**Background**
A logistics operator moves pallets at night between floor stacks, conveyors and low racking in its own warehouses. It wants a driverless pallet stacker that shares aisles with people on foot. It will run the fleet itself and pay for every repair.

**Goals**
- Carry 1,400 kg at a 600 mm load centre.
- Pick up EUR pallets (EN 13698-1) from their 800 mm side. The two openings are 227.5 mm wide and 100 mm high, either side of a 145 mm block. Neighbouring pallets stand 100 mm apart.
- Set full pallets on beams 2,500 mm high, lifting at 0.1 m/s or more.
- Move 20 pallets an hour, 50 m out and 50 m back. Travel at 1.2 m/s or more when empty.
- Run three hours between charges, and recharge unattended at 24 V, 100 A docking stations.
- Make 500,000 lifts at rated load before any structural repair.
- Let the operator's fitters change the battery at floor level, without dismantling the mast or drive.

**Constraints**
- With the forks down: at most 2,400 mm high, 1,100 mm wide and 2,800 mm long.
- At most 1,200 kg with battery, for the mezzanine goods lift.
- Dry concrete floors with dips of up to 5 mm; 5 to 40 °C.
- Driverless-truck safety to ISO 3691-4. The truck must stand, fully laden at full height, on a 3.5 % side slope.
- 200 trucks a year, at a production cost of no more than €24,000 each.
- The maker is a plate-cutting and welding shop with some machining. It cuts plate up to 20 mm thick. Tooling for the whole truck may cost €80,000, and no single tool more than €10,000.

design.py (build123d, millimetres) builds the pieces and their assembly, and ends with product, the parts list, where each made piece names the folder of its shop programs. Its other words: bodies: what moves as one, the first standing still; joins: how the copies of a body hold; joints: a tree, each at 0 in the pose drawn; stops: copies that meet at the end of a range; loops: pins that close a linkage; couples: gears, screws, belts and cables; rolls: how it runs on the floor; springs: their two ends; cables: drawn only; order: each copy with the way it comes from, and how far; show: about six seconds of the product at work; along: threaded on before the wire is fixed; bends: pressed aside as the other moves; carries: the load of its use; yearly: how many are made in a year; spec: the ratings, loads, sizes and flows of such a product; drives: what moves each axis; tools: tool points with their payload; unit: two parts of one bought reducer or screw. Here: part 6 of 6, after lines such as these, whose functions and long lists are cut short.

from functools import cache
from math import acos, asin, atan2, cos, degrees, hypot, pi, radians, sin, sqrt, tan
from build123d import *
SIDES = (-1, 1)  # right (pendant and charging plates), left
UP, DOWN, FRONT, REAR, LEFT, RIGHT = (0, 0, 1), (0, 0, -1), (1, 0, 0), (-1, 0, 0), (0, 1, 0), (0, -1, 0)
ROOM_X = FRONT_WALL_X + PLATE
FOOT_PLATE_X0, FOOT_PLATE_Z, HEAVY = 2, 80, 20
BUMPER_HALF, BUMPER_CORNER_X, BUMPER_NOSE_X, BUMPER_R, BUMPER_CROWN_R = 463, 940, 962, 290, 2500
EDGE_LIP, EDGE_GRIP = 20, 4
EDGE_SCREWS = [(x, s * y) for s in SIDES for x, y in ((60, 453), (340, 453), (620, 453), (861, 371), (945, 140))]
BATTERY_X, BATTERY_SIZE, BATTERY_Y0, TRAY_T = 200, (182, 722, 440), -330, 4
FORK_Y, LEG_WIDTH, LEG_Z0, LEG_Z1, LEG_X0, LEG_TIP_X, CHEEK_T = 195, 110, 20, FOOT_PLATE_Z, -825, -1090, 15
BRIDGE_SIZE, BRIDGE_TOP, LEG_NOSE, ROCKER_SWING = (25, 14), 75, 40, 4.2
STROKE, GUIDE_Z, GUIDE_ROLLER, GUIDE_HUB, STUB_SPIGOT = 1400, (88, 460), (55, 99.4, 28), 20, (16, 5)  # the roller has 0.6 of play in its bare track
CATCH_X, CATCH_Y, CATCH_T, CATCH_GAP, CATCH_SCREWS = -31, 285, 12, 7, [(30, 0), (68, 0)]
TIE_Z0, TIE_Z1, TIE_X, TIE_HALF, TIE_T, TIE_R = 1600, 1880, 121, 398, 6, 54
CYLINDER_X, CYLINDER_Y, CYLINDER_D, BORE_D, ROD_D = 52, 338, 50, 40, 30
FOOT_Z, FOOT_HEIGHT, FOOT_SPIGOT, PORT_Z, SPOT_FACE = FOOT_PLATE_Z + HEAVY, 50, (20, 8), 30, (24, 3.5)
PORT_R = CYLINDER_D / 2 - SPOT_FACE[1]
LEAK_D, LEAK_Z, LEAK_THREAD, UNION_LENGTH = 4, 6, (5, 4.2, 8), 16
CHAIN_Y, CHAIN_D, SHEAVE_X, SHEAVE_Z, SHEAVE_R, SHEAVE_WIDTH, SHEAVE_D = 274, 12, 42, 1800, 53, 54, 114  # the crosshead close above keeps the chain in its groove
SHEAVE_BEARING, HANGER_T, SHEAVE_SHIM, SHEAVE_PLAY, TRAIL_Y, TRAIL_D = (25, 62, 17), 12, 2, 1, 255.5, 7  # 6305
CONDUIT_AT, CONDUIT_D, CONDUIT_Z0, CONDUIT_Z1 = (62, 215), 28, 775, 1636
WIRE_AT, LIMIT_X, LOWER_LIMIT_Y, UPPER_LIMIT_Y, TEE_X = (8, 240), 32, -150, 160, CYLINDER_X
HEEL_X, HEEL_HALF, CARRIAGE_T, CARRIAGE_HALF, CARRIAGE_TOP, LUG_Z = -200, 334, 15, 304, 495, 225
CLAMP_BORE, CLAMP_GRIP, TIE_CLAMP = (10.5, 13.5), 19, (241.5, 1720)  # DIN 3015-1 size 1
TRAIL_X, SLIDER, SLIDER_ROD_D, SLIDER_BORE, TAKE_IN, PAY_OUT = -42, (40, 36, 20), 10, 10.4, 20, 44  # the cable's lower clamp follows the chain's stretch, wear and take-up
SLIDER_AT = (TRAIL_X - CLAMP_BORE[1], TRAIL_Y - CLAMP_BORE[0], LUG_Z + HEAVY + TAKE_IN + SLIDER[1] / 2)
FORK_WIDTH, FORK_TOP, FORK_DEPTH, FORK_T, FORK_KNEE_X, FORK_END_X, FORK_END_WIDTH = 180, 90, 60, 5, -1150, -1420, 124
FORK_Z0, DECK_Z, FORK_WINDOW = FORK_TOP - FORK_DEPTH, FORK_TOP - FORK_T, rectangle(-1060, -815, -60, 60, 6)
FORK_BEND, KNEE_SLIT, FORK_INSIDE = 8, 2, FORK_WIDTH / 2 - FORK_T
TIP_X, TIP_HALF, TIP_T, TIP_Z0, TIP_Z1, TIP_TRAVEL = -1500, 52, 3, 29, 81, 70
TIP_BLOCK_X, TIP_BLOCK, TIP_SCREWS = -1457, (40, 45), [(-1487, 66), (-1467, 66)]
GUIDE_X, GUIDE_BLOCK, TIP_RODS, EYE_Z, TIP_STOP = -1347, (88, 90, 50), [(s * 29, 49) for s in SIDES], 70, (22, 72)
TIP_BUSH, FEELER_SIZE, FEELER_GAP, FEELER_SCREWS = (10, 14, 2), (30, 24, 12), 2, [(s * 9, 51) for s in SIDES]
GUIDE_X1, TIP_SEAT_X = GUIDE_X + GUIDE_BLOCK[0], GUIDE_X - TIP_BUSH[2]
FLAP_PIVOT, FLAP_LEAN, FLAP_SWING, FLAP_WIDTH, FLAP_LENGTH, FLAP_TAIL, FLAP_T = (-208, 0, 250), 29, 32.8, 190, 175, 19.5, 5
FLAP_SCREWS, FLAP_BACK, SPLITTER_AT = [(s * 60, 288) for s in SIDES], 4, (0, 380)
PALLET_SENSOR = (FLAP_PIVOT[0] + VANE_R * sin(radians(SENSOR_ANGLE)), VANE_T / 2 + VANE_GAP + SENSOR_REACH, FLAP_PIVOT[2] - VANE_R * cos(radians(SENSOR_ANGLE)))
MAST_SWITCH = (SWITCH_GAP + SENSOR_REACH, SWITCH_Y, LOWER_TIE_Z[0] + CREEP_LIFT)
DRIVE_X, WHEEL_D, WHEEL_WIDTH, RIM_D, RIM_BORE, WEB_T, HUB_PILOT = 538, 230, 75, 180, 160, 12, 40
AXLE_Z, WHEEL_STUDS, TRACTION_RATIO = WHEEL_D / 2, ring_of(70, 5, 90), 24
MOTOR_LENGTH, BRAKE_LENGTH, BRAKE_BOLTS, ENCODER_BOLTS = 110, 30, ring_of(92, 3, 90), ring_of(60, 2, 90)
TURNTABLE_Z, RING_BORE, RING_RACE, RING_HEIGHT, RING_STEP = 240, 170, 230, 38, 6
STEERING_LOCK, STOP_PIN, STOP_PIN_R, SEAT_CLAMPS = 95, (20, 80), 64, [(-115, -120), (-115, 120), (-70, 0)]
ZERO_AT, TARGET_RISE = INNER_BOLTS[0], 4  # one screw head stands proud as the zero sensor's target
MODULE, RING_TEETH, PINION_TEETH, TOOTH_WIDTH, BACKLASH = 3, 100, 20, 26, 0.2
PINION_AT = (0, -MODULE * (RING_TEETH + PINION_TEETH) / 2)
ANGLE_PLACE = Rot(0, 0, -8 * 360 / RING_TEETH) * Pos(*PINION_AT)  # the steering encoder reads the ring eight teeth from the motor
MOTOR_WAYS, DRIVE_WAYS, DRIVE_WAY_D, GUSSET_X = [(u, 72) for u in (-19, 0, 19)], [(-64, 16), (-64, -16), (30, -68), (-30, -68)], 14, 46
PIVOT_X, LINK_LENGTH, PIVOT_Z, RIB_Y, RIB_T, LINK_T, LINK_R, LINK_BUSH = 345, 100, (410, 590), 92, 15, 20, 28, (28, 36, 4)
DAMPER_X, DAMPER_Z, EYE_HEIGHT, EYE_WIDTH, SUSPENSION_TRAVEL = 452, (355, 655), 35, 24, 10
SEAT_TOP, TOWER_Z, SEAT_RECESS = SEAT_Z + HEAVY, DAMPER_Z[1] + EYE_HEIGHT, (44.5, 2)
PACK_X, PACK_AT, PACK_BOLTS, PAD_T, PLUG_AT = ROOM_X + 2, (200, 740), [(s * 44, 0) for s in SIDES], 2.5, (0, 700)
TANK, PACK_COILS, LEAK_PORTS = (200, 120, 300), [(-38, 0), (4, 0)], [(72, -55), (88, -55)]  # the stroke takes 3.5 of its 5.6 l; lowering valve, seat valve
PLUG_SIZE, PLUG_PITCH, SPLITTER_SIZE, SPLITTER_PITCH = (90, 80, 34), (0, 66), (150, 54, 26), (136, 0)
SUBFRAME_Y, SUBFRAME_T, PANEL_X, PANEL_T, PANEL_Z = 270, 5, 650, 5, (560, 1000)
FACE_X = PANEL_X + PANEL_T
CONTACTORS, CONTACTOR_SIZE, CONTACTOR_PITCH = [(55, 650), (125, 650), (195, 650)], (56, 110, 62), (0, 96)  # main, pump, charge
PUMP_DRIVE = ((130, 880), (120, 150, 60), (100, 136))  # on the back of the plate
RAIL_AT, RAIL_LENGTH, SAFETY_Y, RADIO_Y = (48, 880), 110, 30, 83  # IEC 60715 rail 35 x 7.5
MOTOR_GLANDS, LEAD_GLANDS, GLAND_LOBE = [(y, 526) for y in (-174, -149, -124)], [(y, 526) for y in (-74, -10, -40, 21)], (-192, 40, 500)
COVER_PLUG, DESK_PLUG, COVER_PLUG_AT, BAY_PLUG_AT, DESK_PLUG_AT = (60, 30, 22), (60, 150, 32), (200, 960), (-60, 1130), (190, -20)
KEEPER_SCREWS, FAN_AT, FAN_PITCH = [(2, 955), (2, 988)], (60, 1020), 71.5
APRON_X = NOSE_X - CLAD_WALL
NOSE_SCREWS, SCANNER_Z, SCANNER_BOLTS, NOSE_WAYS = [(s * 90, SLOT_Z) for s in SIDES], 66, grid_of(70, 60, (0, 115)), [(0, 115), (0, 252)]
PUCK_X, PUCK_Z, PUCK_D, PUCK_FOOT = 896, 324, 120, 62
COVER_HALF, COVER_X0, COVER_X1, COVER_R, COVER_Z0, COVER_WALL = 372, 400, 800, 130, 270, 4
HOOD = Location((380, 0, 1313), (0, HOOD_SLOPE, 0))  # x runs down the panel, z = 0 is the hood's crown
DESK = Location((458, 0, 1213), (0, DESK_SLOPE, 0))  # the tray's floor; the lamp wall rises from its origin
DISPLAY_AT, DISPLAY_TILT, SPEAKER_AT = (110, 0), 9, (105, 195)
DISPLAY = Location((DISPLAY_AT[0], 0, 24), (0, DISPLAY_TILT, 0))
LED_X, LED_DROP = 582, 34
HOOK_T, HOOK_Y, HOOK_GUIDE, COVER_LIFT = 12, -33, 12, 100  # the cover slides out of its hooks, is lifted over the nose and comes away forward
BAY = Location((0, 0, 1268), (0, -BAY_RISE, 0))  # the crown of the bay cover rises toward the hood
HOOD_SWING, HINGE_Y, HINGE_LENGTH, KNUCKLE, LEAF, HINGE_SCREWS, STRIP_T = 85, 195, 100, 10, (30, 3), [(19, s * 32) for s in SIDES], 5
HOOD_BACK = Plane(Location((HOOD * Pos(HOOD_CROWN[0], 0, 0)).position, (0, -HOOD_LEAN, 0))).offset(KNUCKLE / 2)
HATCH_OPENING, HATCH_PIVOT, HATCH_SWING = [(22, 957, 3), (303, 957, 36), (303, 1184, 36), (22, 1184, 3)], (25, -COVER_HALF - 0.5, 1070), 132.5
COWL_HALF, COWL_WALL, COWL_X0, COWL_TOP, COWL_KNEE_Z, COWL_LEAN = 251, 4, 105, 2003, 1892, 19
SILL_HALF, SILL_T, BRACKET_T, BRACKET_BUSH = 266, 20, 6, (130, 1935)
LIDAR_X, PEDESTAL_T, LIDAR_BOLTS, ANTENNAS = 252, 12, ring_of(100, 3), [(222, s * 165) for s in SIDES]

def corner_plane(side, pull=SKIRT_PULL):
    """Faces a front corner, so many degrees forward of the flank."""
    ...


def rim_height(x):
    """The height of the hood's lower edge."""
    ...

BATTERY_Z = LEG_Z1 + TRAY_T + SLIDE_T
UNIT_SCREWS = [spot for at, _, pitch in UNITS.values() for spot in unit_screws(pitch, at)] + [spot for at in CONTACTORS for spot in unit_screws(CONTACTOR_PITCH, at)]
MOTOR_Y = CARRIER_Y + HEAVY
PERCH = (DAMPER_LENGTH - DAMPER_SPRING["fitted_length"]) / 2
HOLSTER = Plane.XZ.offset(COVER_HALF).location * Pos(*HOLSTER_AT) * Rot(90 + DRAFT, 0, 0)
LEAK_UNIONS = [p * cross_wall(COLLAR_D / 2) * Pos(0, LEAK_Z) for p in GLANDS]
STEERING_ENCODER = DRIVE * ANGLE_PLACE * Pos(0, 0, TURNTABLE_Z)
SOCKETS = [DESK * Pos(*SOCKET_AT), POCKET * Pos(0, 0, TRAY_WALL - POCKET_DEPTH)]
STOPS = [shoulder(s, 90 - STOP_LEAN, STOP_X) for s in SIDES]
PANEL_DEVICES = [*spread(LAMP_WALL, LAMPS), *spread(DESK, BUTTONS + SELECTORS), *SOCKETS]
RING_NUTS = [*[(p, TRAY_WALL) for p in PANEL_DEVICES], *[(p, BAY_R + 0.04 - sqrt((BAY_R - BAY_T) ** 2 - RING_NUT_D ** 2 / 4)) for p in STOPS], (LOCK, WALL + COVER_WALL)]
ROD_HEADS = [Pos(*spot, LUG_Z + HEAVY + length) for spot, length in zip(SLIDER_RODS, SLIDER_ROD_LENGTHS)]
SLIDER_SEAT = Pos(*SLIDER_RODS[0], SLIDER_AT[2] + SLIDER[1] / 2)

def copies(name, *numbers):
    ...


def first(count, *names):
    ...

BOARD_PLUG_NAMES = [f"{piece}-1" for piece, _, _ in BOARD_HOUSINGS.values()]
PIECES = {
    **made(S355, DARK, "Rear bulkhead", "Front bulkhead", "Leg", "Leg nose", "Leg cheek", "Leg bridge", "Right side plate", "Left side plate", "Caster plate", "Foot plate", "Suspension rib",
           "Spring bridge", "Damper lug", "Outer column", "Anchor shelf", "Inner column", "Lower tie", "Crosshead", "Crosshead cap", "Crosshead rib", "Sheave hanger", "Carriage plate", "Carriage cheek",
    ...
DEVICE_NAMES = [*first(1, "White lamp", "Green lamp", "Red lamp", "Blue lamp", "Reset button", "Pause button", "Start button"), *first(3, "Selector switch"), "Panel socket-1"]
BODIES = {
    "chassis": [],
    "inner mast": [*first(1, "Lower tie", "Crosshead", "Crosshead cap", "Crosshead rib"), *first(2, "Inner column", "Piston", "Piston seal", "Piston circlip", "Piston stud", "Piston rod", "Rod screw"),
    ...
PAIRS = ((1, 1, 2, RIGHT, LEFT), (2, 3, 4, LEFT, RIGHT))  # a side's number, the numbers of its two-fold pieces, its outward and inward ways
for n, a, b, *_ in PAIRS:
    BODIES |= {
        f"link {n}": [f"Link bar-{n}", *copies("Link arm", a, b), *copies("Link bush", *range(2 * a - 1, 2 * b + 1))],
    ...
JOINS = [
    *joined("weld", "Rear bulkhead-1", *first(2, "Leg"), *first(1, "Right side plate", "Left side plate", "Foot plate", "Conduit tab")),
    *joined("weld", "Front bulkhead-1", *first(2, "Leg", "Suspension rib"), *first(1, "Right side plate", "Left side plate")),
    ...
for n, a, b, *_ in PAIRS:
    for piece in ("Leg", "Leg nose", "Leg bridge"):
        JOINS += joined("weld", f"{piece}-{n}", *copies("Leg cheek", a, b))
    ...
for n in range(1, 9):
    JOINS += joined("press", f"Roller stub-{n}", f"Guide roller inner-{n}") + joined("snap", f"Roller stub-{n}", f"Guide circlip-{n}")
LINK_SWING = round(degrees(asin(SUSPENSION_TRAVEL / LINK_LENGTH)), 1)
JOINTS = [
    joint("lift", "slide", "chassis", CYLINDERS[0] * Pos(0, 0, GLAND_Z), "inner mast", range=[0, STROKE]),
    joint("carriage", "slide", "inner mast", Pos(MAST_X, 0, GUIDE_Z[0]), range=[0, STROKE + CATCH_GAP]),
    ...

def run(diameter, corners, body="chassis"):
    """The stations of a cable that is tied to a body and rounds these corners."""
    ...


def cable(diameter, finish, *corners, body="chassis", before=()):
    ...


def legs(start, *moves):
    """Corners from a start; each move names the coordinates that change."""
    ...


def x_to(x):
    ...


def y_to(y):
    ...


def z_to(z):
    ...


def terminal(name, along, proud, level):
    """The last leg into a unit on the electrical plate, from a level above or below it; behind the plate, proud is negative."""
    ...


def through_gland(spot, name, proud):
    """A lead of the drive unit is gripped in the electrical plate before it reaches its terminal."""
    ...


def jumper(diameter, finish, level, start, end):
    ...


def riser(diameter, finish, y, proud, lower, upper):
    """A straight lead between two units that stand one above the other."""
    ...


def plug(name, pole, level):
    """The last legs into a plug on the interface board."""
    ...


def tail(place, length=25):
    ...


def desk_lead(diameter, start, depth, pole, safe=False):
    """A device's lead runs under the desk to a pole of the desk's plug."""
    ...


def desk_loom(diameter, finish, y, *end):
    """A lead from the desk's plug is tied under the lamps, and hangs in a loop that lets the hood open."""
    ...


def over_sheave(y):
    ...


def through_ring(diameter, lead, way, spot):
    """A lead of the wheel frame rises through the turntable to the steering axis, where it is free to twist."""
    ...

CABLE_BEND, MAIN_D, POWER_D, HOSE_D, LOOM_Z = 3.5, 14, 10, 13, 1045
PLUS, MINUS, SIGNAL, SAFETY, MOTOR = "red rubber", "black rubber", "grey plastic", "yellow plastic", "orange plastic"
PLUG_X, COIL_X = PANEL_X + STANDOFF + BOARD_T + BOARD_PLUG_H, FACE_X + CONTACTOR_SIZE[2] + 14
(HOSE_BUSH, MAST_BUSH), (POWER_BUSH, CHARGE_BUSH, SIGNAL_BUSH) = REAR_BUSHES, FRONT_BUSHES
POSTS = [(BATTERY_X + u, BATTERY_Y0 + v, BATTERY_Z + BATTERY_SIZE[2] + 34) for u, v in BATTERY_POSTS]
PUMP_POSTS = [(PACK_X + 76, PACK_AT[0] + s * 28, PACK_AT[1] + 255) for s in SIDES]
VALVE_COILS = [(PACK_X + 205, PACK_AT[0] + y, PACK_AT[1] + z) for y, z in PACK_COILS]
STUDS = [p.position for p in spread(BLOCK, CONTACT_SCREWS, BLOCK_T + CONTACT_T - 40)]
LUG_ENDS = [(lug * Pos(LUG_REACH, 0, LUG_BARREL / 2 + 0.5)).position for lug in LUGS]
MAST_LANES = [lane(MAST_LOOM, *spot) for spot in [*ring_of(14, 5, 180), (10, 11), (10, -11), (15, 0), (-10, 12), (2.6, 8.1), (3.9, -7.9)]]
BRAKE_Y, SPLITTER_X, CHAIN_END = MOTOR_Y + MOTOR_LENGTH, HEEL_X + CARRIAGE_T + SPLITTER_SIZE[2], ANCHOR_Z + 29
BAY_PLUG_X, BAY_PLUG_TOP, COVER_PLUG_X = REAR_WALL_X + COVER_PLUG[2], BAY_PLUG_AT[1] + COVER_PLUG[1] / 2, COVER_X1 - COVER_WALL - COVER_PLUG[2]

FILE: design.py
# Supply rails
#   battery 25.6 V, 450 A peak against 400 A drawn: battery -> plug -> fuse block, 70 mm2; the returns meet at the traction controller's minus stud
#   traction 200 A peak: 250 A fuse -> main contactor -> traction controller, 35 mm2
#   lift 160 A: 200 A fuse -> pump contactor -> pump controller -> pump motor, 35 mm2
#   steering 30 A: 40 A fuse -> steering controller, 6 mm2
#   charge 29 V, 100 A: long contact plates -> charge contactor -> 125 A fuse -> battery, 35 mm2;
#     the short plates are a return and an input, dead until the charger puts its 24 V pilot across them
#   logic 24 V, 8 A: 10 A fuse -> converter -> computer (feeds both lidars, display, sockets and radio), safety controller (feeds the scanner), interface board,
#     and the motor controllers' key inputs, which precharge them before a contactor closes; the first selector switches the converter on and off
# Drivers and inputs
#   traction motor (orange, 3 x 25 mm2) -> traction controller, through the slewing ring; the safety controller repeats the encoder's signal to it
#   steering motor with its encoder (orange) and zero sensor -> steering controller
#   pump motor, proportional lowering valve and pressure sensor -> pump controller, which ramps the forks and creeps them to the height encoder's mark
#   charge contactor, fan, lamps, LED strips and sounder <- interface board outputs
#   start and pause, the power selector, limit sensors, docking plates, on from 13 V
#   CAN, with the key feed: computer, the three motor controllers, safety controller, interface board, height encoder, battery management; a TVS array clamps it at the board's plug
#   hood, front cover and bay cover each part from the harness at one plug
# Safety controller (yellow), to ISO 3691-4
#   in, on two channels: stop buttons, bumper edge, scanner, tip contact sensors, mast switch, mode and brake selectors, the pendant's enabling switch;
#     on leads of their own the safety encoders of wheel and steering; also the contactors' mirror contacts and the reset button
#   out: safe torque off of the three motor controllers, main and pump contactor, brake, the power pack's seat valve, and the scanner's field for speed and turn
#   every stop takes the torque off, drops the brake, opens the pump contactor and shuts the seat valve, so that the forks neither rise nor sink;
#     a stop button or the edge also opens the main contactor, until reset is pressed
#   1.5 m/s is allowed only while the mast switch is on; above it 0.3 m/s, at which a turn gives 0.003 g against the 0.036 g that tip the laden truck at full height
#   forks first it allows 0.25 m/s, with sounder and lights, and 0.15 m/s into a pallet: laden, the truck stops in 55 and 27 of the 64 that a tip has left after switching
#   manual mode: drives, lift and brake release work only while the enabling switch is held half-way, at 0.25 m/s at most;
#     a pressed tip or a broken field is muted only for travel away from it, and the stop buttons never
CABLES = [
    *[cable(CHAIN_D, "blackened steel", *legs((SHEAVE_X + SHEAVE_R, s * CHAIN_Y, TIE_Z0 + CHAIN_END + 13), z_to(TIE_Z0 + CHAIN_END)),
            before=[["carriage", (SHEAVE_X - SHEAVE_R, s * CHAIN_Y, LUG_Z + CHAIN_END), UP], *over_sheave(s * CHAIN_Y)]) for s in SIDES],
    # Oil hoses
    cable(HOSE_D, MINUS, *legs((PACK_X - 40, *PACK_AT), x_to(190), dict(y=HOSE_BUSH[0], z=HOSE_BUSH[1]), x_to(TEE_X), z_to(500), dict(y=0, z=300), z_to(FOOT_Z + PORT_Z + 35))),
    *[cable(HOSE_D, MINUS, *legs((TEE_X, s * 35, FOOT_Z + PORT_Z), y_to(s * (CYLINDER_Y - PORT_R - 34)))) for s in SIDES],
    # Leak-off lines: the rod sides breathe the tank's filtered, oily air, and what passes a seal goes back to the tank
    *[cable(LEAK_D, MINUS, *legs((union * Pos(0, 0, UNION_LENGTH)).position, y_to(s * 270), dict(x=way[0].X + 4, y=CONDUIT_AT[1] + s * 32), dict(x=way[0].X, y=way[0].Y)), *way[1:3],
            *legs(way[3], x_to(ROOM_X + 8), dict(x=ROOM_X + 26, y=way[3].Y + s * 8), dict(x=PACK_X + x, z=PACK_AT[1] + z), y_to(PACK_AT[0] + TANK[1] / 2 + 3)))
      for s, union, way, (x, z) in zip(SIDES, LEAK_UNIONS, MAST_LANES[9:], LEAK_PORTS)],
    # Battery and charge rails
    *[cable(MAIN_D, colour, *legs(post, z_to(PLUG_AT[1] + s * 9), dict(x=120, y=90), y_to(PLUG_SIZE[0] / 2))) for post, colour, s in zip(POSTS, (PLUS, MINUS), SIDES)],
    cable(MAIN_D, PLUS, *legs((120, -PLUG_SIZE[0] / 2, POWER_BUSH[1] - 7), y_to(POWER_BUSH[0] + 8), x_to(580), z_to(445), x_to(764), y_to(160), z_to(760), x_to(FACE_X + 36))),
    cable(MAIN_D, MINUS, *legs((120, -PLUG_SIZE[0] / 2, POWER_BUSH[1] + 8), y_to(POWER_BUSH[0] - 8), x_to(580), z_to(528)), *terminal("traction drive", -53, 46, 528)),
    *[riser(POWER_D, PLUS, y, 24, name, "fuse holder") for name, y in (("main", 76), ("pump", 125), ("charge", 177))],
    jumper(POWER_D, PLUS, 550, ("main", -10, 54), ("traction drive", 50, 54)),
    cable(6, PLUS, (FACE_X + 18, 70, 765), *terminal("steering drive", 22, 18, 765)),
    jumper(6, MINUS, 572, ("traction drive", 52, 12), ("steering drive", -28, 12)),
    jumper(POWER_D, PLUS, 520, ("pump", 0, 36), ("pump drive", -5, -40)),
    cable(POWER_D, MINUS, *reversed(terminal("pump drive", -40, -40, 760)), *legs((FACE_X - 40, POWER_BUSH[0] - 8, 760), z_to(545)), *terminal("traction drive", -53, 31, 545)),
    *[cable(POWER_D, colour, *legs(post, z_to(1040)), *terminal("pump drive", 25 + 20 * s, -40, 1040)) for post, colour, s in zip(PUMP_POSTS, (MINUS, PLUS), SIDES)],
    cable(POWER_D, PLUS, *legs(LUG_ENDS[0], x_to(243), z_to(CHARGE_BUSH[1] - 6), y_to(CHARGE_BUSH[0] - 8), x_to(575), dict(y=-250, z=705), z_to(470), x_to(FACE_X + 36)), *terminal("charge", 0, 36, 470)),
    cable(POWER_D, MINUS, *legs(LUG_ENDS[1], x_to(125), z_to(CHARGE_BUSH[1] - 6), y_to(CHARGE_BUSH[0] + 8), x_to(575), dict(y=-235, z=705), z_to(505)), *terminal("traction drive", -53, 62, 505)),

    # Logic rail and bus
    jumper(5, PLUS, 802, ("fuse holder", -35, 14), ("converter", 0, 14)),
    riser(5, MINUS, -215, 24, "traction drive", "converter"),
    riser(4, PLUS, -180, 30, "traction drive", "converter"),
    jumper(5, SIGNAL, 960, ("converter", 18, 30), ("computer", -55, 30)),
    jumper(5, SIGNAL, 1012, ("converter", 0, 20), ("safety", 4, 20)),
    cable(5, SIGNAL, *reversed(terminal("converter", -18, 12, 1022)), *plug("supply", 0, 1022)),
    jumper(5, SIGNAL, 795, ("computer", 55, 36), ("radio", 0, 36)),
    jumper(4, SIGNAL, 808, ("computer", 56, 46), ("safety", -25, 46)),
    jumper(4, SIGNAL, 775, ("traction drive", 55, 36), ("steering drive", -25, 36)),
    riser(4, SIGNAL, -130, 40, "traction drive", "computer"),
    jumper(4, SIGNAL, 1005, ("computer", 60, 12), ("pump drive", -50, -20)),
    cable(4, SIGNAL, *reversed(terminal("computer", 20, 44, 1030)), *plug("bus", 1, 1030)),
    # Safety outputs, coils and valves
    *[cable(4, SAFETY, *legs((COIL_X, *CONTACTORS[k]), x_to(748), z_to(level)), *terminal("safety", 28, proud, level)) for k, proud, level in ((0, 58, 776), (1, 46, 786))],
    jumper(4, SAFETY, 790, ("traction drive", 45, 58), ("safety", -28, 58)),
    jumper(4, SIGNAL, 797, ("traction drive", 36, 54), ("safety", -22, 54)),
    riser(4, SAFETY, 4, 30, "steering drive", "safety"),
    jumper(4, SAFETY, 1012, ("safety", 26, 14), ("pump drive", -35, -20)),
    cable(4, SIGNAL, *reversed(terminal("safety", 19, 36, 808)), *plug("coils", 1, 808)),
    cable(4, SIGNAL, *reversed(terminal("safety", 28, 70, 790)), *plug("carriage", 7, 790)),
    cable(4, SIGNAL, *legs((COIL_X, *CONTACTORS[2]), x_to(748), z_to(790)), *plug("coils", 5, 820)),
    cable(4, SIGNAL, VALVE_COILS[0], *terminal("pump drive", PACK_AT[0] + PACK_COILS[0][0] - PUMP_DRIVE[0][0], -40, PACK_AT[1])),
    cable(4, SAFETY, *legs(VALVE_COILS[1], x_to(555), z_to(1020), y_to(SAFETY_Y + 20)), *terminal("safety", 20, 50, 1020)),
    # Drive unit
    *[cable(POWER_D, MOTOR, *through_gland(gland, "traction drive", 42), before=through_ring(POWER_D, [(DRIVE_X + way[0], MOTOR_Y + 66, AXLE_Z + 85)], way, spot))
      for gland, way, spot in zip(MOTOR_GLANDS, MOTOR_WAYS, ((-11, -13), (12, -10), (18, 2)))],
    cable(5, SAFETY, *legs((PANEL_X - 26, *LEAD_GLANDS[0]), x_to(FACE_X + 24), z_to(810)), *terminal("safety", -14, 24, 810),
          before=through_ring(5, legs((DRIVE_X - 24, BRAKE_Y + 20, AXLE_Z + 47), z_to(222), dict(x=DRIVE_X - 101, y=140), y_to(DRIVE_WAYS[0][1])), DRIVE_WAYS[0], (-13, 8))),
    cable(5, SAFETY, *through_gland(LEAD_GLANDS[3], "safety", 30), before=through_ring(5, [tuple((STEERING_ENCODER * Pos(0, 19, -35)).position)], DRIVE_WAYS[3], (0, -4))),
    cable(5, SAFETY, *legs((PANEL_X - 26, *LEAD_GLANDS[1]), x_to(FACE_X + 42), z_to(554)), *terminal("safety", -14, 42, 580),
          before=through_ring(5, legs((DRIVE_X - 24, BRAKE_Y + BRAKE_LENGTH + 10, AXLE_Z), x_to(DRIVE_X - 45), z_to(222), dict(x=DRIVE_X - 109, y=150), y_to(DRIVE_WAYS[1][1])), DRIVE_WAYS[1], (-18, 2))),
    cable(8, MOTOR, *through_gland(LEAD_GLANDS[2], "steering drive", 32),
          before=through_ring(8, legs((DRIVE_X + 44, PINION_AT[1], TURNTABLE_Z - 120), x_to(DRIVE_X + 76), z_to(205)), DRIVE_WAYS[2], (0, -16))),
    cable(4, SIGNAL, (676, 60, 490), *terminal("steering drive", 12, 22, 490), before=[["seat", (DRIVE_X + ZERO_AT[0], 0, SEAT_TOP + 30), UP]]),
    # Head, mast and carriage
    cable(6, SIGNAL, *legs((LIDAR_X, 0, COWL_TOP + 2), z_to(BRACKET_BUSH[1]), y_to(BRACKET_BUSH[0]), x_to(96), z_to(1720)), *MAST_LANES[0], *terminal("computer", 50, 30, 1070)),
    *[cable(4, MINUS, *legs((x, y, COWL_TOP - 16), z_to(BRACKET_BUSH[1]), dict(x=180, y=BRACKET_BUSH[0] + s * 8), x_to(96), z_to(1720)), *MAST_LANES[k], *terminal("radio", s * 6, 46, 1075))
      for (x, y), s, k in zip(ANTENNAS, SIDES, (3, 2))],
    cable(TRAIL_D, SAFETY, *legs((TIE_X - TIE_T - CLAMP_BORE[1], TIE_CLAMP[0] + CLAMP_BORE[0], TIE_CLAMP[1] + 15), z_to(1686)), *MAST_LANES[1], (715, 116, 1090), *terminal("safety", 26, 60, 1090),
          before=[*run(TRAIL_D, legs((SPLITTER_X, 50, SPLITTER_AT[1]), x_to(-100), y_to(205), z_to(140), dict(x=TRAIL_X, y=TRAIL_Y), z_to(LUG_Z)), "carriage"),  # a slack loop under the lug
                  *[["tensioner", (TRAIL_X, TRAIL_Y, SLIDER_AT[2] + s * 15), UP] for s in SIDES],
                  *over_sheave(TRAIL_Y)]),
    cable(4, SIGNAL, *legs((LIMIT_X + 10, UPPER_LIMIT_Y, TIE_Z0 + HEAVY + 12), x_to(CONDUIT_AT[0]), z_to(1670)), *MAST_LANES[4], *plug("mast", 1, 1075)),
    cable(4, SIGNAL, *legs((LIMIT_X + 10, LOWER_LIMIT_Y, FOOT_Z + 12), x_to(72), z_to(670)), *MAST_LANES[5][1:], *plug("mast", 2, 1085)),
    cable(4, SAFETY, *legs(Vector(MAST_SWITCH) + (30, 0, 0), x_to(80), z_to(MAST_LANES[8][1].Z)), (80, *tuple(MAST_LANES[8][1])[1:]), *MAST_LANES[8][2:-1],
          *legs(MAST_LANES[8][-1] - Vector(100, 0, 0), dict(x=570, z=1036), dict(x=630, y=SAFETY_Y + 12)), *terminal("safety", 12, 28, 1036)),
    cable(4, SIGNAL, *legs((WIRE_AT[0] + 29, WIRE_AT[1] - 10, FOOT_Z + 65), x_to(72), z_to(620)), *MAST_LANES[6][1:], *plug("bus", 3, 1090)),
    cable(4, SIGNAL, *legs((225, 260, BATTERY_Z + BATTERY_SIZE[2] - 4), z_to(675)), *MAST_LANES[7][3:], *plug("bus", 4, 1065)),
    {"d": 1, "finish": "steel", "through": [["chassis", (*WIRE_AT, FOOT_Z + 100), UP], ["carriage", (*WIRE_AT, LUG_Z - 12), UP]]},
    *[cable(4, finish, *legs((GUIDE_X1 + reach, s * FORK_Y, z), x_to(-1212), dict(x=-1175, y=s * (FORK_Y - 25), z=DECK_Z - 6 - 2.5 * k), dict(x=-1120, y=s * (FORK_Y - FORK_INSIDE + 7)),
                             x_to(3 * k - 138), z_to(200), y_to(s * 24 + k * 8), z_to(SPLITTER_AT[1]), x_to(SPLITTER_X)), body="carriage")
      for s in SIDES for k, finish, reach, z in ((-1, SIGNAL, 30, EYE_Z), (1, SAFETY, FEELER_SIZE[2], 42))],  # above the fork bars, where the legs can't pinch them
    cable(4, SIGNAL, *legs(Vector(PALLET_SENSOR) + (0, 30, 0), y_to(90), z_to(SPLITTER_AT[1]), y_to(SPLITTER_SIZE[0] / 2 - 15)), body="carriage"),
    # Nose
    cable(5, SAFETY, *legs((APRON_X - 12, 3, NOSE_WAYS[0][1]), x_to(776), dict(y=12, z=230), z_to(800)), *terminal("safety", -18, 72, 800)),
    cable(4, SIGNAL, *legs((APRON_X - 12, -3, NOSE_WAYS[0][1]), x_to(776), dict(y=-30, z=230), z_to(775)), *terminal("computer", 22, 48, 775)),
    cable(4, SAFETY, *legs((BUMPER_NOSE_X - EDGE_LIP - 3, SAFETY_Y, 29), x_to(782), z_to(800)), *terminal("safety", 0, 72, 800)),
    cable(5, SIGNAL, *legs((PUCK_X, 0, PUCK_Z - 12), z_to(NOSE_WAYS[1][1]), x_to(783), z_to(783)), *terminal("computer", 35, 46, 783)),
    *[cable(3, SIGNAL, *legs(STUDS[5 + k], y_to(-348), z_to(CHARGE_BUSH[1] + 10), y_to(CHARGE_BUSH[0] + 2 - 4 * k), x_to(630 + 4 * k), z_to(1028 + 4 * k), dict(x=670, y=186)), *plug("signals", 3 + 4 * k, 1028 + 4 * k))
      for k in (0, 1)],
    # Bay cover
    *[cable(4, SAFETY, *tail(place * Pos(0, 0, 3), 40), *legs((BAY_PLUG_X - 11, BAY_PLUG_AT[0] + 8 * s, 1190), z_to(BAY_PLUG_TOP))) for place, s in zip(STOPS, SIDES)],
    cable(3, SIGNAL, *legs((BAY_PLUG_X - 11, FAN_AT[0], FAN_AT[1] + 40), z_to(BAY_PLUG_AT[1]), y_to(BAY_PLUG_AT[0] + COVER_PLUG[0] / 2))),
    cable(5, SIGNAL, *tail(SOCKETS[1], 50), *legs((BAY_PLUG_X - 11, BAY_PLUG_AT[0] + 20, 1175), z_to(BAY_PLUG_TOP))),
    cable(4, SAFETY, *legs((BAY_PLUG_X, *BAY_PLUG_AT), x_to(160), dict(x=260, y=46, z=1100)), *terminal("safety", 16, 70, 1100)),
    cable(3, SIGNAL, *legs((BAY_PLUG_X, BAY_PLUG_AT[0] + 12, BAY_PLUG_AT[1]), x_to(160), dict(x=260, y=70, z=1105), x_to(600)), *plug("coils", 0, 1105)),
    cable(5, SIGNAL, *legs((BAY_PLUG_X, BAY_PLUG_AT[0] - 12, BAY_PLUG_AT[1]), x_to(160), dict(x=260, y=-125, z=1050)), *terminal("computer", -40, 42, 1050)),
    # Front cover
    *[cable(3, SIGNAL, *legs((LED_X, s * COVER_HALF, rim_height(LED_X) - LED_DROP), y_to(s * 350), dict(x=690, z=880), dict(x=COVER_PLUG_X + 11, y=s * 262),
                             y_to(COVER_PLUG_AT[0] + 8 * s), z_to(COVER_PLUG_AT[1] - COVER_PLUG[1] / 2)), body="front cover") for s in SIDES],
    cable(3, SIGNAL, *plug("signals", 4, 1010), before=[["front cover", (COVER_PLUG_X, *COVER_PLUG_AT), REAR]]),
    # Hood
    *[desk_lead(3, tail(place, 12), 50, (-20, 42 - 22 * k - 10 * (k > 1))) for k, place in enumerate(PANEL_DEVICES[:4])],
    *[desk_lead(3, tail(PANEL_DEVICES[k])[:1], depth, (u, -65)) for k, depth, u in ((5, 50, 8), (6, 55, 24), (7, 50, -24))],  # pause, start, power
    *[desk_lead(3, tail(PANEL_DEVICES[k])[:1], depth, (u, -65), safe=True) for k, depth, u in ((4, 50, -8), (8, 55, -16), (9, 50, 16))],  # reset, mode, brake
    desk_lead(3, tail(SOCKETS[0] * Pos(5, 0))[:1], 68, (8, -47), safe=True),  # the pendant's enabling switch
    desk_lead(5, tail(SOCKETS[0])[:1], 62, (0, -55)),
    desk_lead(6, [(DESK * Pos(*DISPLAY_AT, 9)).position], 60, (-10, 5)),
    desk_lead(4, tail(DESK * Pos(*SPEAKER_AT, -9))[:1], 58, (-10, 62)),
    desk_loom(3, SIGNAL, -90, *terminal("converter", -25, 14, LOOM_Z)),
    desk_loom(6, SIGNAL, -80, *terminal("computer", 5, 42, LOOM_Z)),
    desk_loom(5, SAFETY, -20, *terminal("safety", 6, 64, LOOM_Z)),
    *[desk_loom(4, SIGNAL, 10 + 8 * k, *plug(name, pole, LOOM_Z + 5)) for k, (name, pole) in enumerate((("lamps", 2), ("buttons", 1), ("signals", 2)))],
]


def put(what, way=None, travel=60, **words):
    return {"put": [what] if isinstance(what, str) else what, **({"from": way, "travel": travel} if way else {}), **words}


def group(name, *steps):
    return {"group": name, "steps": list(steps)}


def each_side(steps):
    return [step for pair in PAIRS for step in steps(*pair)]


def leg_steps(n, a, b, out, inside):
    return [group(f"leg {n}", put(f"Leg-{n}"), put(f"Leg cheek-{a}", RIGHT), put(f"Leg cheek-{b}", LEFT), put([f"Leg nose-{n}", f"Leg bridge-{n}"], UP, 80)), put(f"@leg {n}", DOWN, 80)]


def bearing(kind, n):
    return [f"{kind} inner-{n}", f"{kind} outer-{n}"]


def running_gear_steps(n, a, b, out, inside):
    rollers = [group(f"load roller {k}", put([f"Load roller hub-{k}", f"Load roller tread-{k}"]), put(bearing("Roller bearing", 2 * k - 1), RIGHT), put(f"Roller axle-{k}", LEFT, 110),
                     put(bearing("Roller bearing", 2 * k), LEFT), put(f"Roller shim-{2 * k - 1}", RIGHT), put(f"Roller shim-{2 * k}", LEFT)) for k in (a, b)]
    return [*rollers, group(f"rocker {n}", put(f"Rocker plate-{a}"), put(f"@load roller {a}", LEFT), put(f"@load roller {b}", LEFT), put(f"Rocker plate-{b}", LEFT)),
            put(f"@rocker {n}", DOWN, 90), put(f"Rocker pin-{n}", out, 150), put(f"Rocker set screw-{n}", UP),
            put([f"Caster top-{n}", f"Caster fork-{n}", f"Caster wheel-{n}"], DOWN, 170), put(copies("Caster screw", *range(2 * a - 1, 2 * b + 1)), UP, 40)]


def cylinder_steps(n, a, b, out, inside):
    return [group(f"ram {n}", put(f"Piston-{n}"), put(f"Piston seal-{n}", DOWN), put(f"Piston circlip-{n}", DOWN), put(f"Piston stud-{n}", UP), put(f"Piston rod-{n}", UP)),
            group(f"cylinder {n}", put(f"Cylinder tube-{n}"), put(f"Cylinder foot-{n}", DOWN), put(f"Cylinder collar-{n}", UP), put(f"@ram {n}", UP, 1520),
                  put(f"Cylinder gland-{n}", UP, 270), put(copies("Gland screw", *range(2 * a - 1, 2 * b + 1)), UP, 240), put(f"Rod wiper-{n}", UP, 220)),
            put(f"@cylinder {n}", UP, 1850), put(f"Foot screw-{n}", DOWN, 100), put([f"Burst valve-{n}", f"Leak union-{n}"], inside, 25)]


def guide_roller_steps(offset):
    return [step for _, a, b, out, _ in PAIRS for k in (a + offset, b + offset)
            for step in (put(bearing("Guide roller", k), out), put(f"Guide circlip-{k}", out), put(f"Side shim-{k}", out), put([f"Side roller housing-{k}", f"Side roller-{k}"], out),
                         put(copies("Side roller screw", 2 * k - 1, 2 * k), out))]


def fork_steps(n, a, b, out, inside):
    return [group(f"fork {n}", put(f"Fork-{n}"), put(copies("Fork bar", a, b), DOWN), put(copies("Heel bar", a, b), DOWN, 330), put(f"Tip guide-{n}", DOWN),
                  put(f"Heel box-{n}", UP, 180), put(f"Heel box end-{n}", out)), put(f"@fork {n}", DOWN, 330),
            group(f"cheek {n}", put(f"Carriage cheek-{n}"), put(copies("Roller stub", a + 4, b + 4), out), put(f"Chain lug-{n}", inside)), put(f"@cheek {n}", FRONT)]


def tip_steps(n, a, b, out, inside):
    return [put(f"Tip stop-{n}", REAR, 100), put(f"Tip photo sensor-{n}", FRONT, 80), put(f"Tip contact sensor-{n}", DOWN), put(copies("Tip sensor screw", a, b), FRONT),
            put(copies("Tip bush", a, b), FRONT), put(copies("Tip bush", a + 4, b + 4), REAR, 100), put(copies("Tip rod", a, b), FRONT, 240), put(copies("Tip spring", a, b), REAR, 140),
            group(f"tip {n}", put(f"Tip block-{n}"), put(f"Tip shoe-{n}", DOWN), put(copies("Tip screw", a, b), RIGHT), put(copies("Tip screw", a + 4, b + 4), LEFT)),
            put(f"@tip {n}", REAR, 300)]


def anchor_steps(k):
    return [group(f"anchor {k}", put(f"Chain anchor-{k}"), put(f"Anchor lock nut-{k}", DOWN, 80)), put(f"@anchor {k}", UP, 350),
            put(f"Anchor nut-{k}", DOWN), put(f"Anchor lock nut-{k + 4}", DOWN)]


def sheave_steps(n, a, b, out, inside):
    return [group(f"sheave {n}", put(f"Sheave-{n}"), put(bearing("Sheave bearing", a), inside), put(f"Sheave spacer-{n}", out), put(bearing("Sheave bearing", b), out),
                  put(f"Sheave shim-{a}", inside), put(f"Sheave shim-{b}", out)),
            put(f"@sheave {n}", FRONT, 120), put(f"Sheave pin-{n}", out, 150), put(f"Sheave shim-{n + 4}", inside, 20), put(f"Sheave circlip-{n}", inside, 20)]


def pivot_steps(out, *numbers):
    return [put(copies("Link shim", *numbers), UP, 50), put(copies("Link sleeve", *numbers), out), put(copies("Link bolt", *numbers), out)]


def link_steps(n, a, b, out, inside):
    return [group(f"link {n}", put(f"Link bar-{n}"), put(f"Link arm-{a}", RIGHT), put(f"Link arm-{b}", LEFT),
                  put(copies("Link bush", 2 * a - 1, 2 * a), LEFT), put(copies("Link bush", 2 * b - 1, 2 * b), RIGHT)),
            put(f"@link {n}", FRONT, 500), *pivot_steps(RIGHT, 2 * a - 1), *pivot_steps(LEFT, 2 * b - 1)]


def device_steps(name, nut):
    way = Plane(RING_NUTS[nut - 1][0]).z_dir
    return [put(name, way, 45), put(f"Ring nut-{nut}", -way, 40)]


DESK_UP, HOOD_UP = Plane(DESK).z_dir, Plane(HOOD).z_dir
ORDER = [
    # Chassis, legs and outer mast are welded in a jig
    put("Rear bulkhead-1"), *each_side(leg_steps), put("Foot plate-1", UP, 800), put("Switch post-1", UP, 800), put("Battery tray-1", UP, 800), put("Conduit tab-1", REAR),
    group("cross tie", put("Cross tie-1"), put("Cross tie end-1", RIGHT), put("Cross tie end-2", LEFT)), put("@cross tie", UP, 200),
    group("spring bridge", put("Spring bridge-1"), put(first(2, "Damper lug"), DOWN)),
    group("front bulkhead", put("Front bulkhead-1"), put(first(2, "Suspension rib"), FRONT), put("@spring bridge", FRONT, 100)),
    put("@front bulkhead", FRONT), put("Right side plate-1", RIGHT), put("Left side plate-1", LEFT), put("Rear guard-1", REAR), put("Rear band-1", REAR),
    group("apron", put("Apron-1"), put(first(2, "Caster plate"), DOWN, 150), put(first(4, "Cover ledge"), UP)),
    put("@apron", FRONT, 150), put("Bumper plate-1", DOWN), put("Outer column-1", RIGHT, 120), put("Outer column-2", LEFT, 120),
    group("top tie", put("Top tie-1"), put("Anchor shelf-1", DOWN)), put("@top tie", FRONT), put("Conduit-1", UP, 1140),
    # Running gear, cylinders and mast; each weldment is powder-coated before anything else is fitted to it
    *each_side(running_gear_steps), put(first(4, "Battery slide"), UP, 800), put(copies("Slide screw", 1, 2, 3, 7, 8, 9), FRONT), put(copies("Slide screw", 4, 5, 6, 10, 11, 12), REAR),
    put(first(2, "Cable grommet"), path=[[40, 0, 0], [0, 0, 1300]]), put(copies("Cable grommet", 3, 4, 5), FRONT, 700),
    put("Conduit bush-1", path=[[0, 0, -200], [-220, 0, 0]]), put("Conduit bush-2", UP, 300),
    *each_side(cylinder_steps), *anchor_steps(1), *anchor_steps(2), put("Cable clamp-1", UP, 220), put("Clamp screw-1", REAR, 260),
    put(first(1, "Oil tee", "Limit sensor", "Height encoder"), path=[[0, 0, 90], [-220, 0, 0]]), put(first(2, "Tee screw", "Limit screw", "Height encoder screw"), UP, 110),
    put("Limit sensor-2", UP, 300), put(copies("Limit screw", 3, 4), UP, 310),
    put("Mast switch-1", path=[[20, 0, 0], [0, 0, 60], [-220, 0, 0]]),
    group("rear panel", put("Rear panel-1"), put("Fan-1", FRONT), put(first(4, "Fan screw"), REAR)),
    group("bay cover", put("Bay cover-1"), put("Bay back-1", DOWN, 430), put("Hatch stop-1", LEFT), put(first(1, "Hatch hinge fixed leaf", "Hatch hinge moving leaf"), LEFT),
          put("Hatch-1", RIGHT), put("Hatch pull-1", RIGHT), put("Service pocket-1", LEFT), *device_steps("Panel socket-2", 12), put("@rear panel", REAR, 130), put(first(6, "Rear panel screw"), REAR, 110),
          put("Cover plug-2", FRONT, 320), put(first(2, "Hinge strip"), DOWN),
          *[step for n, place in enumerate(STOPS, 1) for step in (put(f"Stop saddle-{n}", Plane(place).z_dir), *device_steps(f"Stop button-{n}", 12 + n))]),
    group("pallet flap", put(first(1, "Flap hinge fixed leaf", "Flap hinge moving leaf")), put("Pallet flap-1", REAR), put("Flap vane-1", FRONT)),
    group("tensioner", put("Tensioner slider-1"), put("Cable clamp-2", FRONT), put("Tensioner screw-1", FRONT)),
    group("carriage", put("Carriage plate-1"), put("Sensor tab-1", FRONT), *each_side(fork_steps), *guide_roller_steps(4), *each_side(tip_steps), *anchor_steps(3), *anchor_steps(4),
          put("@pallet flap", REAR), put(first(2, "Flap screw"), REAR), put("Pallet sensor-1", LEFT, 40), put("Sensor splitter-1", FRONT), put(first(2, "Splitter screw"), FRONT),
          put("Wire end-1", DOWN, 200), put("Lead grommet-8", UP, 280), put("@tensioner", UP, 280), put("Tensioner stop-1", UP, 280), put("Tensioner spring-1", UP, 280),
          put("Tensioner rod-1", UP, 280)),
    group("crosshead", put("Crosshead-1"), put("Crosshead cap-1", UP), put("Crosshead rib-1", DOWN), put(copies("Sheave hanger", 1, 3), DOWN), put(copies("Sheave hanger", 2, 4), DOWN)),
    group("inner mast", put("Lower tie-1"), put("Inner column-1", RIGHT), put("Inner column-2", LEFT), put("@crosshead", FRONT), put(first(2, "Roller stub"), RIGHT),
          put(copies("Roller stub", 3, 4), LEFT), *guide_roller_steps(0), put("@carriage", UP, 1900), *each_side(sheave_steps)),
    put("@inner mast", UP, 1900), put(first(2, "Rod screw", "Carriage stop"), UP, 80), put(first(4, "Carriage stop screw"), UP),
    put(first(1, "Safety scanner", "Nose grommet"), FRONT, 180), put(first(4, "Scanner screw"), REAR),
    # The drive unit is built on the bench and hung on its links
    group("seat", put("Drive seat-1"), put(copies("Damper lug", 3, 4), UP), put(first(2, "Seat upright"), UP)),
    group("spring damper", put(first(1, "Damper body", "Damper rod")), put("Damper spring-1", UP, 280), put("Spring seat-1", path=[[0, 0, -2.5], [-100, 0, 0]])),
    group("drive unit", put("Turntable-1"), put("Wheel carrier-1", DOWN), put(first(2, "Carrier gusset"), LEFT), put("Stop pin-1", UP),
          put(first(1, "Reducer case", "Reducer output", "Reducer input"), RIGHT, 280), put(first(6, "Reducer screw"), RIGHT, 120),
          put(first(1, "Wheel hub", "Drive tyre"), RIGHT, 270), put(first(5, "Wheel nut"), RIGHT),
          put(first(1, "Traction stator", "Traction rotor"), LEFT, 110), put(first(4, "Traction motor screw"), LEFT, 140), put("Traction brake-1", LEFT), put(first(3, "Brake screw"), LEFT),
          put(first(1, "Traction encoder", "Encoder hub"), LEFT), put(first(2, "Traction encoder screw"), LEFT),
          put(first(1, "Steering encoder", "Encoder pinion"), -Plane(ANGLE_PLACE).y_dir), put(first(2, "Steering encoder screw"), DOWN),
          put(first(1, "Steering motor", "Steering shaft"), DOWN, 300), put(first(4, "Steering motor screw"), UP, 70),
          put(first(1, "Slewing gear ring", "Slewing inner ring"), UP, 80), put("Target spacer-1", UP), put(first(8, "Turntable screw"), UP, 70),
          put(first(7, "Lead grommet"), UP, 80), put("Steering pinion-1", UP), put("Pinion washer-1", UP), put("Pinion screw-1", UP),
          put("@seat", UP), put(first(8, "Seat screw"), UP), put("Steering zero sensor-1", UP)),
    *each_side(link_steps), put("@drive unit", DOWN, 620), *pivot_steps(RIGHT, 2, 6), *pivot_steps(LEFT, 4, 8),
    put("@spring damper", path=[[100, 0, 0], [0, 0, 520]]), put(first(2, "Damper bolt"), RIGHT, 170), put(first(2, "Damper nut"), LEFT, 25),
    # Hydraulics and electrics
    put("Pack pad-1", FRONT), put(first(2, "Pack spacer"), FRONT), put("Power pack-1", FRONT, 300), put(first(2, "Pack screw"), REAR),
    put("Battery plug-1", UP, 200), put(first(2, "Plug screw"), FRONT),
    put(first(1, "Right subframe", "Left subframe"), FRONT, 300), put(first(6, "Subframe screw"), FRONT), put("Cover post-1", RIGHT), put("Post screw-1", LEFT, 30),
    put("Cover post-2", LEFT), put("Post screw-2", RIGHT, 30), put(first(2, "Hood pad"), DESK_UP),
    group("electrical plate", put("Electrical plate-1"), put(first(4, "Board standoff"), REAR), put("Mounting rail-1", FRONT), put(first(2, "Rail screw"), FRONT),
          put(["Pump controller-1", *first(7, "Lead gland")], REAR), put(first(4, "Pump controller screw"), REAR, 80), put("Wireless client-1", RIGHT, 370), put("Safety controller-1", RIGHT, 340),
          put([*first(1, "Traction controller", "Steering controller", "Converter", "Navigation computer", "Fuse block", "Interface board", "Lock keeper"), *first(3, "Contactor")], FRONT, 130),
          put([*first(len(UNIT_SCREWS), "Unit screw"), *first(4, "Board screw"), *first(2, "Keeper screw"), *BOARD_PLUG_NAMES], FRONT, 90)),
    put("@electrical plate", FRONT, 330), put(first(6, "Plate screw"), FRONT), put("Battery-1", LEFT, 820),
    # Covers
    put("@bay cover", path=[[0, 0, 60], [130, 0, 0], [0, 0, 1050]]), put(first(3, "Bay screw"), REAR),
    put("Right flank-1", RIGHT, 100), put("Left flank-1", LEFT, 100), group("door", put("Battery door-1"), put("Door pad-1", RIGHT)), put("@door", LEFT, 70), put(first(4, "Door screw"), LEFT, 90),
    *[group(f"power contact {n}", put(f"Power contact-{n}"), put(f"Contact post-{n}", LEFT)) for n in (1, 2)],
    group("charging block", put("Contact block-1"), put("@power contact 1", RIGHT), put("@power contact 2", RIGHT), put(first(2, "Pilot contact"), RIGHT), put(first(8, "Contact screw"), RIGHT),
          put(first(8, "Contact washer"), LEFT), put(first(8, "Contact nut"), LEFT), put(copies("Contact nut", 9, 10), LEFT),
          *[put(first(2, name), LEFT) for name in ("Cable lug", "Lug washer", "Lug screw")]),
    put("Right skirt-1", corner_plane(-1).z_dir, 250), put("Left skirt-1", corner_plane(1).z_dir, 250), put("Bumper edge-1", FRONT, 960), put(first(len(EDGE_SCREWS), "Edge screw"), DOWN),
    put("@charging block", RIGHT, 90), put(first(2, "Block washer"), RIGHT, 90), put(first(2, "Block screw"), RIGHT, 90),
    group("front cover", put("Front cover-1"), put("Right LED strip-1", (1, -1, 0)), put("Left LED strip-1", (1, 1, 0)), put("Right lens-1", (1, -1, 0)), put("Left lens-1", (1, 1, 0)),
          put(first(1, "Side grip", "Holster"), RIGHT), put("Side grip-2", LEFT), put("Holster nut-1", UP, 80), put("Holster screw-1", LEFT), put("Holster nut-2", UP), put("Holster screw-2", LEFT),
          put("Cover hook-1", LEFT), put("Cover hook-2", RIGHT), put("Cover plug-1", REAR), put("Lock handle-1", FRONT), *device_steps(first(1, "Lock", "Lock barrel"), 15)),
    put("@front cover", path=[[0, 0, COVER_LIFT], [600, 0, 0]]),
    put("Lock cam-1", path=[[-4, 0, 0], [0, 0, -40], [0, -60, 0], [0, 0, 360]]), put("Cam screw-1", REAR),
    group("nose", put("Scanner pod-1"), put("Lidar seat-1", UP), put("Obstacle lidar-1", UP), put(first(2, "Obstacle lidar screw"), DOWN, 300), put("Nose plate-1", REAR)),
    put("@nose", FRONT, 190), put(first(2, "Nose washer"), FRONT, 190), put(first(2, "Nose screw"), FRONT, 190),
    group("hood", put("Panel tray-1"), put("Hood-1", -HOOD_UP, 80), *[step for n, name in enumerate(DEVICE_NAMES, 1) for step in device_steps(name, n)],
          put("Display housing-1", DESK_UP, 120), put(first(1, "Sounder", "Desk plug"), -DESK_UP, 90), put("Speaker frame-1", DESK_UP), put(first(3, "Sounder screw"), DESK_UP),
          put(first(1, "Display", "Display screen"), Plane(DESK * DISPLAY).z_dir), put(["Hood hook-1", *copies("Hinge strip", 3, 4)], -HOOD_UP, 100),
          *[put([f"Hood hinge fixed leaf-{n}", f"Hood hinge moving leaf-{n}"], REAR) for n in (1, 2)], put(copies("Hinge screw", 5, 6, 7, 8), HOOD_BACK.z_dir)),
    put("@hood", path=[[22, 0, 1], [0, 0, 100], [250, 0, 100]]), put(first(4, "Hinge screw"), Plane(BAY).z_dir), put("Pendant-1", -Plane(HOLSTER).z_dir, 320), put("Cord plug-1", DESK_UP),
    put("Coiled cord-1", in_place="threaded"),  # it comes on the pendant and only hangs
    # Head
    group("head bracket", put("Head bracket-1"), put("Head grommet-1", FRONT, 30)), put("@head bracket", UP, 120), put(first(4, "Bracket screw"), FRONT),
    put("Mast cover-1", FRONT, 220), put(first(2, "Mast cover washer"), FRONT), put(first(2, "Mast cover screw"), FRONT), put("Head sill-1", FRONT),
    group("cowl", put("Head cowl-1"), put("Right head cheek-1", RIGHT), put("Left head cheek-1", LEFT)), put("@cowl", FRONT, 230), put(first(2, "Antenna"), UP),
    group("lidar", put("Lidar pedestal-1"), put("Navigation lidar-1", UP), put(first(3, "Lidar screw"), DOWN)), put("@lidar", UP), put(first(3, "Pedestal screw"), UP, 170),
]

PAYLOAD_KG, LOAD_CENTRE = 1400, 600
WHEEL_TURN = 360 / (pi * WHEEL_D)  # degrees for each mm of travel

product = {
    "name": "Laser-guided pallet stacker",
    "yearly": 200,
    "pieces": PIECES,
    "bodies": BODIES,
    "joins": JOINS,
    "joints": JOINTS,
    "loops": [{"between": ["link 2", "seat"], "at": [PIVOT_X + LINK_LENGTH, 0, PIVOT_Z[1]], "axis": LEFT},
              {"between": ["damper body", "seat"], "at": [DAMPER_X, 0, DAMPER_Z[0]], "axis": LEFT}],

    "stops": [{"joint": "lift", "at": 0, "between": ["Piston-1", "Cylinder foot-1"]}, {"joint": "lift", "at": STROKE, "between": ["Piston-1", "Cylinder gland-1"]},
              {"joint": "carriage", "at": STROKE + CATCH_GAP, "between": ["Carriage cheek-1", "Carriage stop-1"]},
              {"joint": "tensioner", "at": -TAKE_IN, "between": ["Tensioner slider-1", "Chain lug-2"]},
              {"joint": "tensioner", "at": PAY_OUT, "between": ["Tensioner slider-1", "Tensioner stop-1"]},
              *[{"joint": "steering", "at": s * STEERING_LOCK, "between": ["Stop pin-1", "Drive seat-1"]} for s in SIDES],
              *[{"joint": "lock", "at": angle, "between": ["Lock barrel-1", "Lock-1"]} for angle in (0, 90)],
              {"joint": "hood", "at": 0, "between": ["Panel tray-1", "Hood pad-1"]},
              {"joint": "hood", "at": HOOD_SWING, "between": first(1, "Hood hinge moving leaf", "Hood hinge fixed leaf")},
              {"joint": "front cover", "at": 0, "between": ["Front cover-1", "Cover ledge-1"]},
              {"joint": "hatch", "at": 0, "between": ["Hatch-1", "Hatch stop-1"]}, {"joint": "hatch", "at": HATCH_SWING, "between": ["Hatch-1", "Outer column-1"]},
              {"joint": "pallet flap", "at": 0, "between": ["Pallet flap-1", "Flap hinge fixed leaf-1"]},
              {"joint": "pallet flap", "at": FLAP_SWING, "between": ["Pallet flap-1", "Carriage plate-1"]},
              *[{"joint": name, "at": s * LINK_SWING, "between": ["Damper rod-1", "Damper body-1"]} for name in ("suspension", "link 2", "seat") for s in SIDES],
              *[{"joint": f"rocker {n}", "at": s * ROCKER_SWING, "between": [f"Rocker plate-{a}", f"Leg bridge-{n}"]} for n, a, *_ in PAIRS for s in SIDES],
              *[{"joint": f"fork tip {n}", "at": 0, "between": [f"Tip rod-{a}", f"Tip bush-{a}"]} for n, a, *_ in PAIRS],
              *[{"joint": f"fork tip {n}", "at": TIP_TRAVEL, "between": [f"Tip block-{n}", f"Tip stop-{n}"]} for n in (1, 2)]],
    "couples": [{"follows": "carriage", "drive": "lift", "ratio": 1, "cable": True},
                {"follows": "pinion", "drive": "steering", "ratio": RING_TEETH / PINION_TEETH, "between": ["Steering pinion-1", "Slewing gear ring-1"]},
                {"follows": "encoder pinion", "drive": "steering", "ratio": RING_TEETH / PINION_TEETH, "between": ["Encoder pinion-1", "Slewing gear ring-1"]},
                {"follows": "traction rotor", "drive": "traction", "ratio": TRACTION_RATIO, "between": ["Reducer input-1", "Reducer output-1"], "unit": True}],
    "drives": [{"joint": "traction", "by": ["Traction stator-1", "Traction rotor-1"], "rated": 108, "peak": 270, "speed": 750, "brake": True},
               {"joint": "steering", "by": ["Steering motor-1", "Steering shaft-1"], "rated": 120, "peak": 240, "speed": 50},
               {"joint": "lift", "by": ["Cylinder tube-1", "Piston rod-1"], "rated": 37000, "peak": 42000, "speed": 58, "brake": True}],  # both 40 bores at 150 and 170 bar; the brake is the check valve
    "tools": [{"on": "Carriage plate-1", "at": [HEEL_X - LOAD_CENTRE, 0, FORK_TOP], "payload_kg": PAYLOAD_KG}],
    "rolls": {"along": FRONT, "driven_by": "traction", "wheels": [["traction", "Drive tyre-1"], *[[f"caster wheel {n}", f"Caster wheel-{n}"] for n in (1, 2)],
                                                                  *[[f"load roller {n}", f"Load roller tread-{n}"] for n in range(1, 5)]]},
    "springs": [{"copy": "Damper spring-1", "from": ["damper body", [DAMPER_X, 0, DAMPER_Z[0] + PERCH]], "to": ["damper rod", [DAMPER_X, 0, DAMPER_Z[1] - PERCH]]},
                {"copy": "Tensioner spring-1", "from": ["tensioner", SLIDER_SEAT.position], "to": ["carriage", ROD_HEADS[0].position]},
                *[{"copy": f"Tip spring-{2 * i + k + 1}", "from": [f"fork tip {i + 1}", [TIP_BLOCK_X, s * FORK_Y + y, z]], "to": ["carriage", [TIP_SEAT_X, s * FORK_Y + y, z]]}
                  for i, s in enumerate(SIDES) for k, (y, z) in enumerate(TIP_RODS)]],
    "bends": [["Coiled cord-1", "Pendant-1"]],  # the spiral cord stretches as the hood opens
    "cables": CABLES,
    "order": ORDER,
    "carries": [{"on": first(2, "Fork"), "newtons": round(9.81 * PAYLOAD_KG)}],
    "show": [{"move": {"steering": 60}, "seconds": 1}, {"move": {"steering": 0}, "seconds": 1},
             {"move": {"traction": -600 * WHEEL_TURN}, "seconds": 2, "steady": True}, {"move": {"pallet flap": FLAP_LEAN}, "seconds": 0.3},
             {"move": {"lift": 100}, "seconds": 0.7}, {"move": {"traction": 0}, "seconds": 1.5},
             {"move": {"lift": 800, "steering": -45}, "seconds": 2.5}, {"move": {"lift": 0, "steering": 0, "pallet flap": 0}, "seconds": 2}],
    "spec": {"grams": 1040000,
             "volts": 24, "loads": [{"in": "Cylinder tube-1", "bar": 170}]},
}
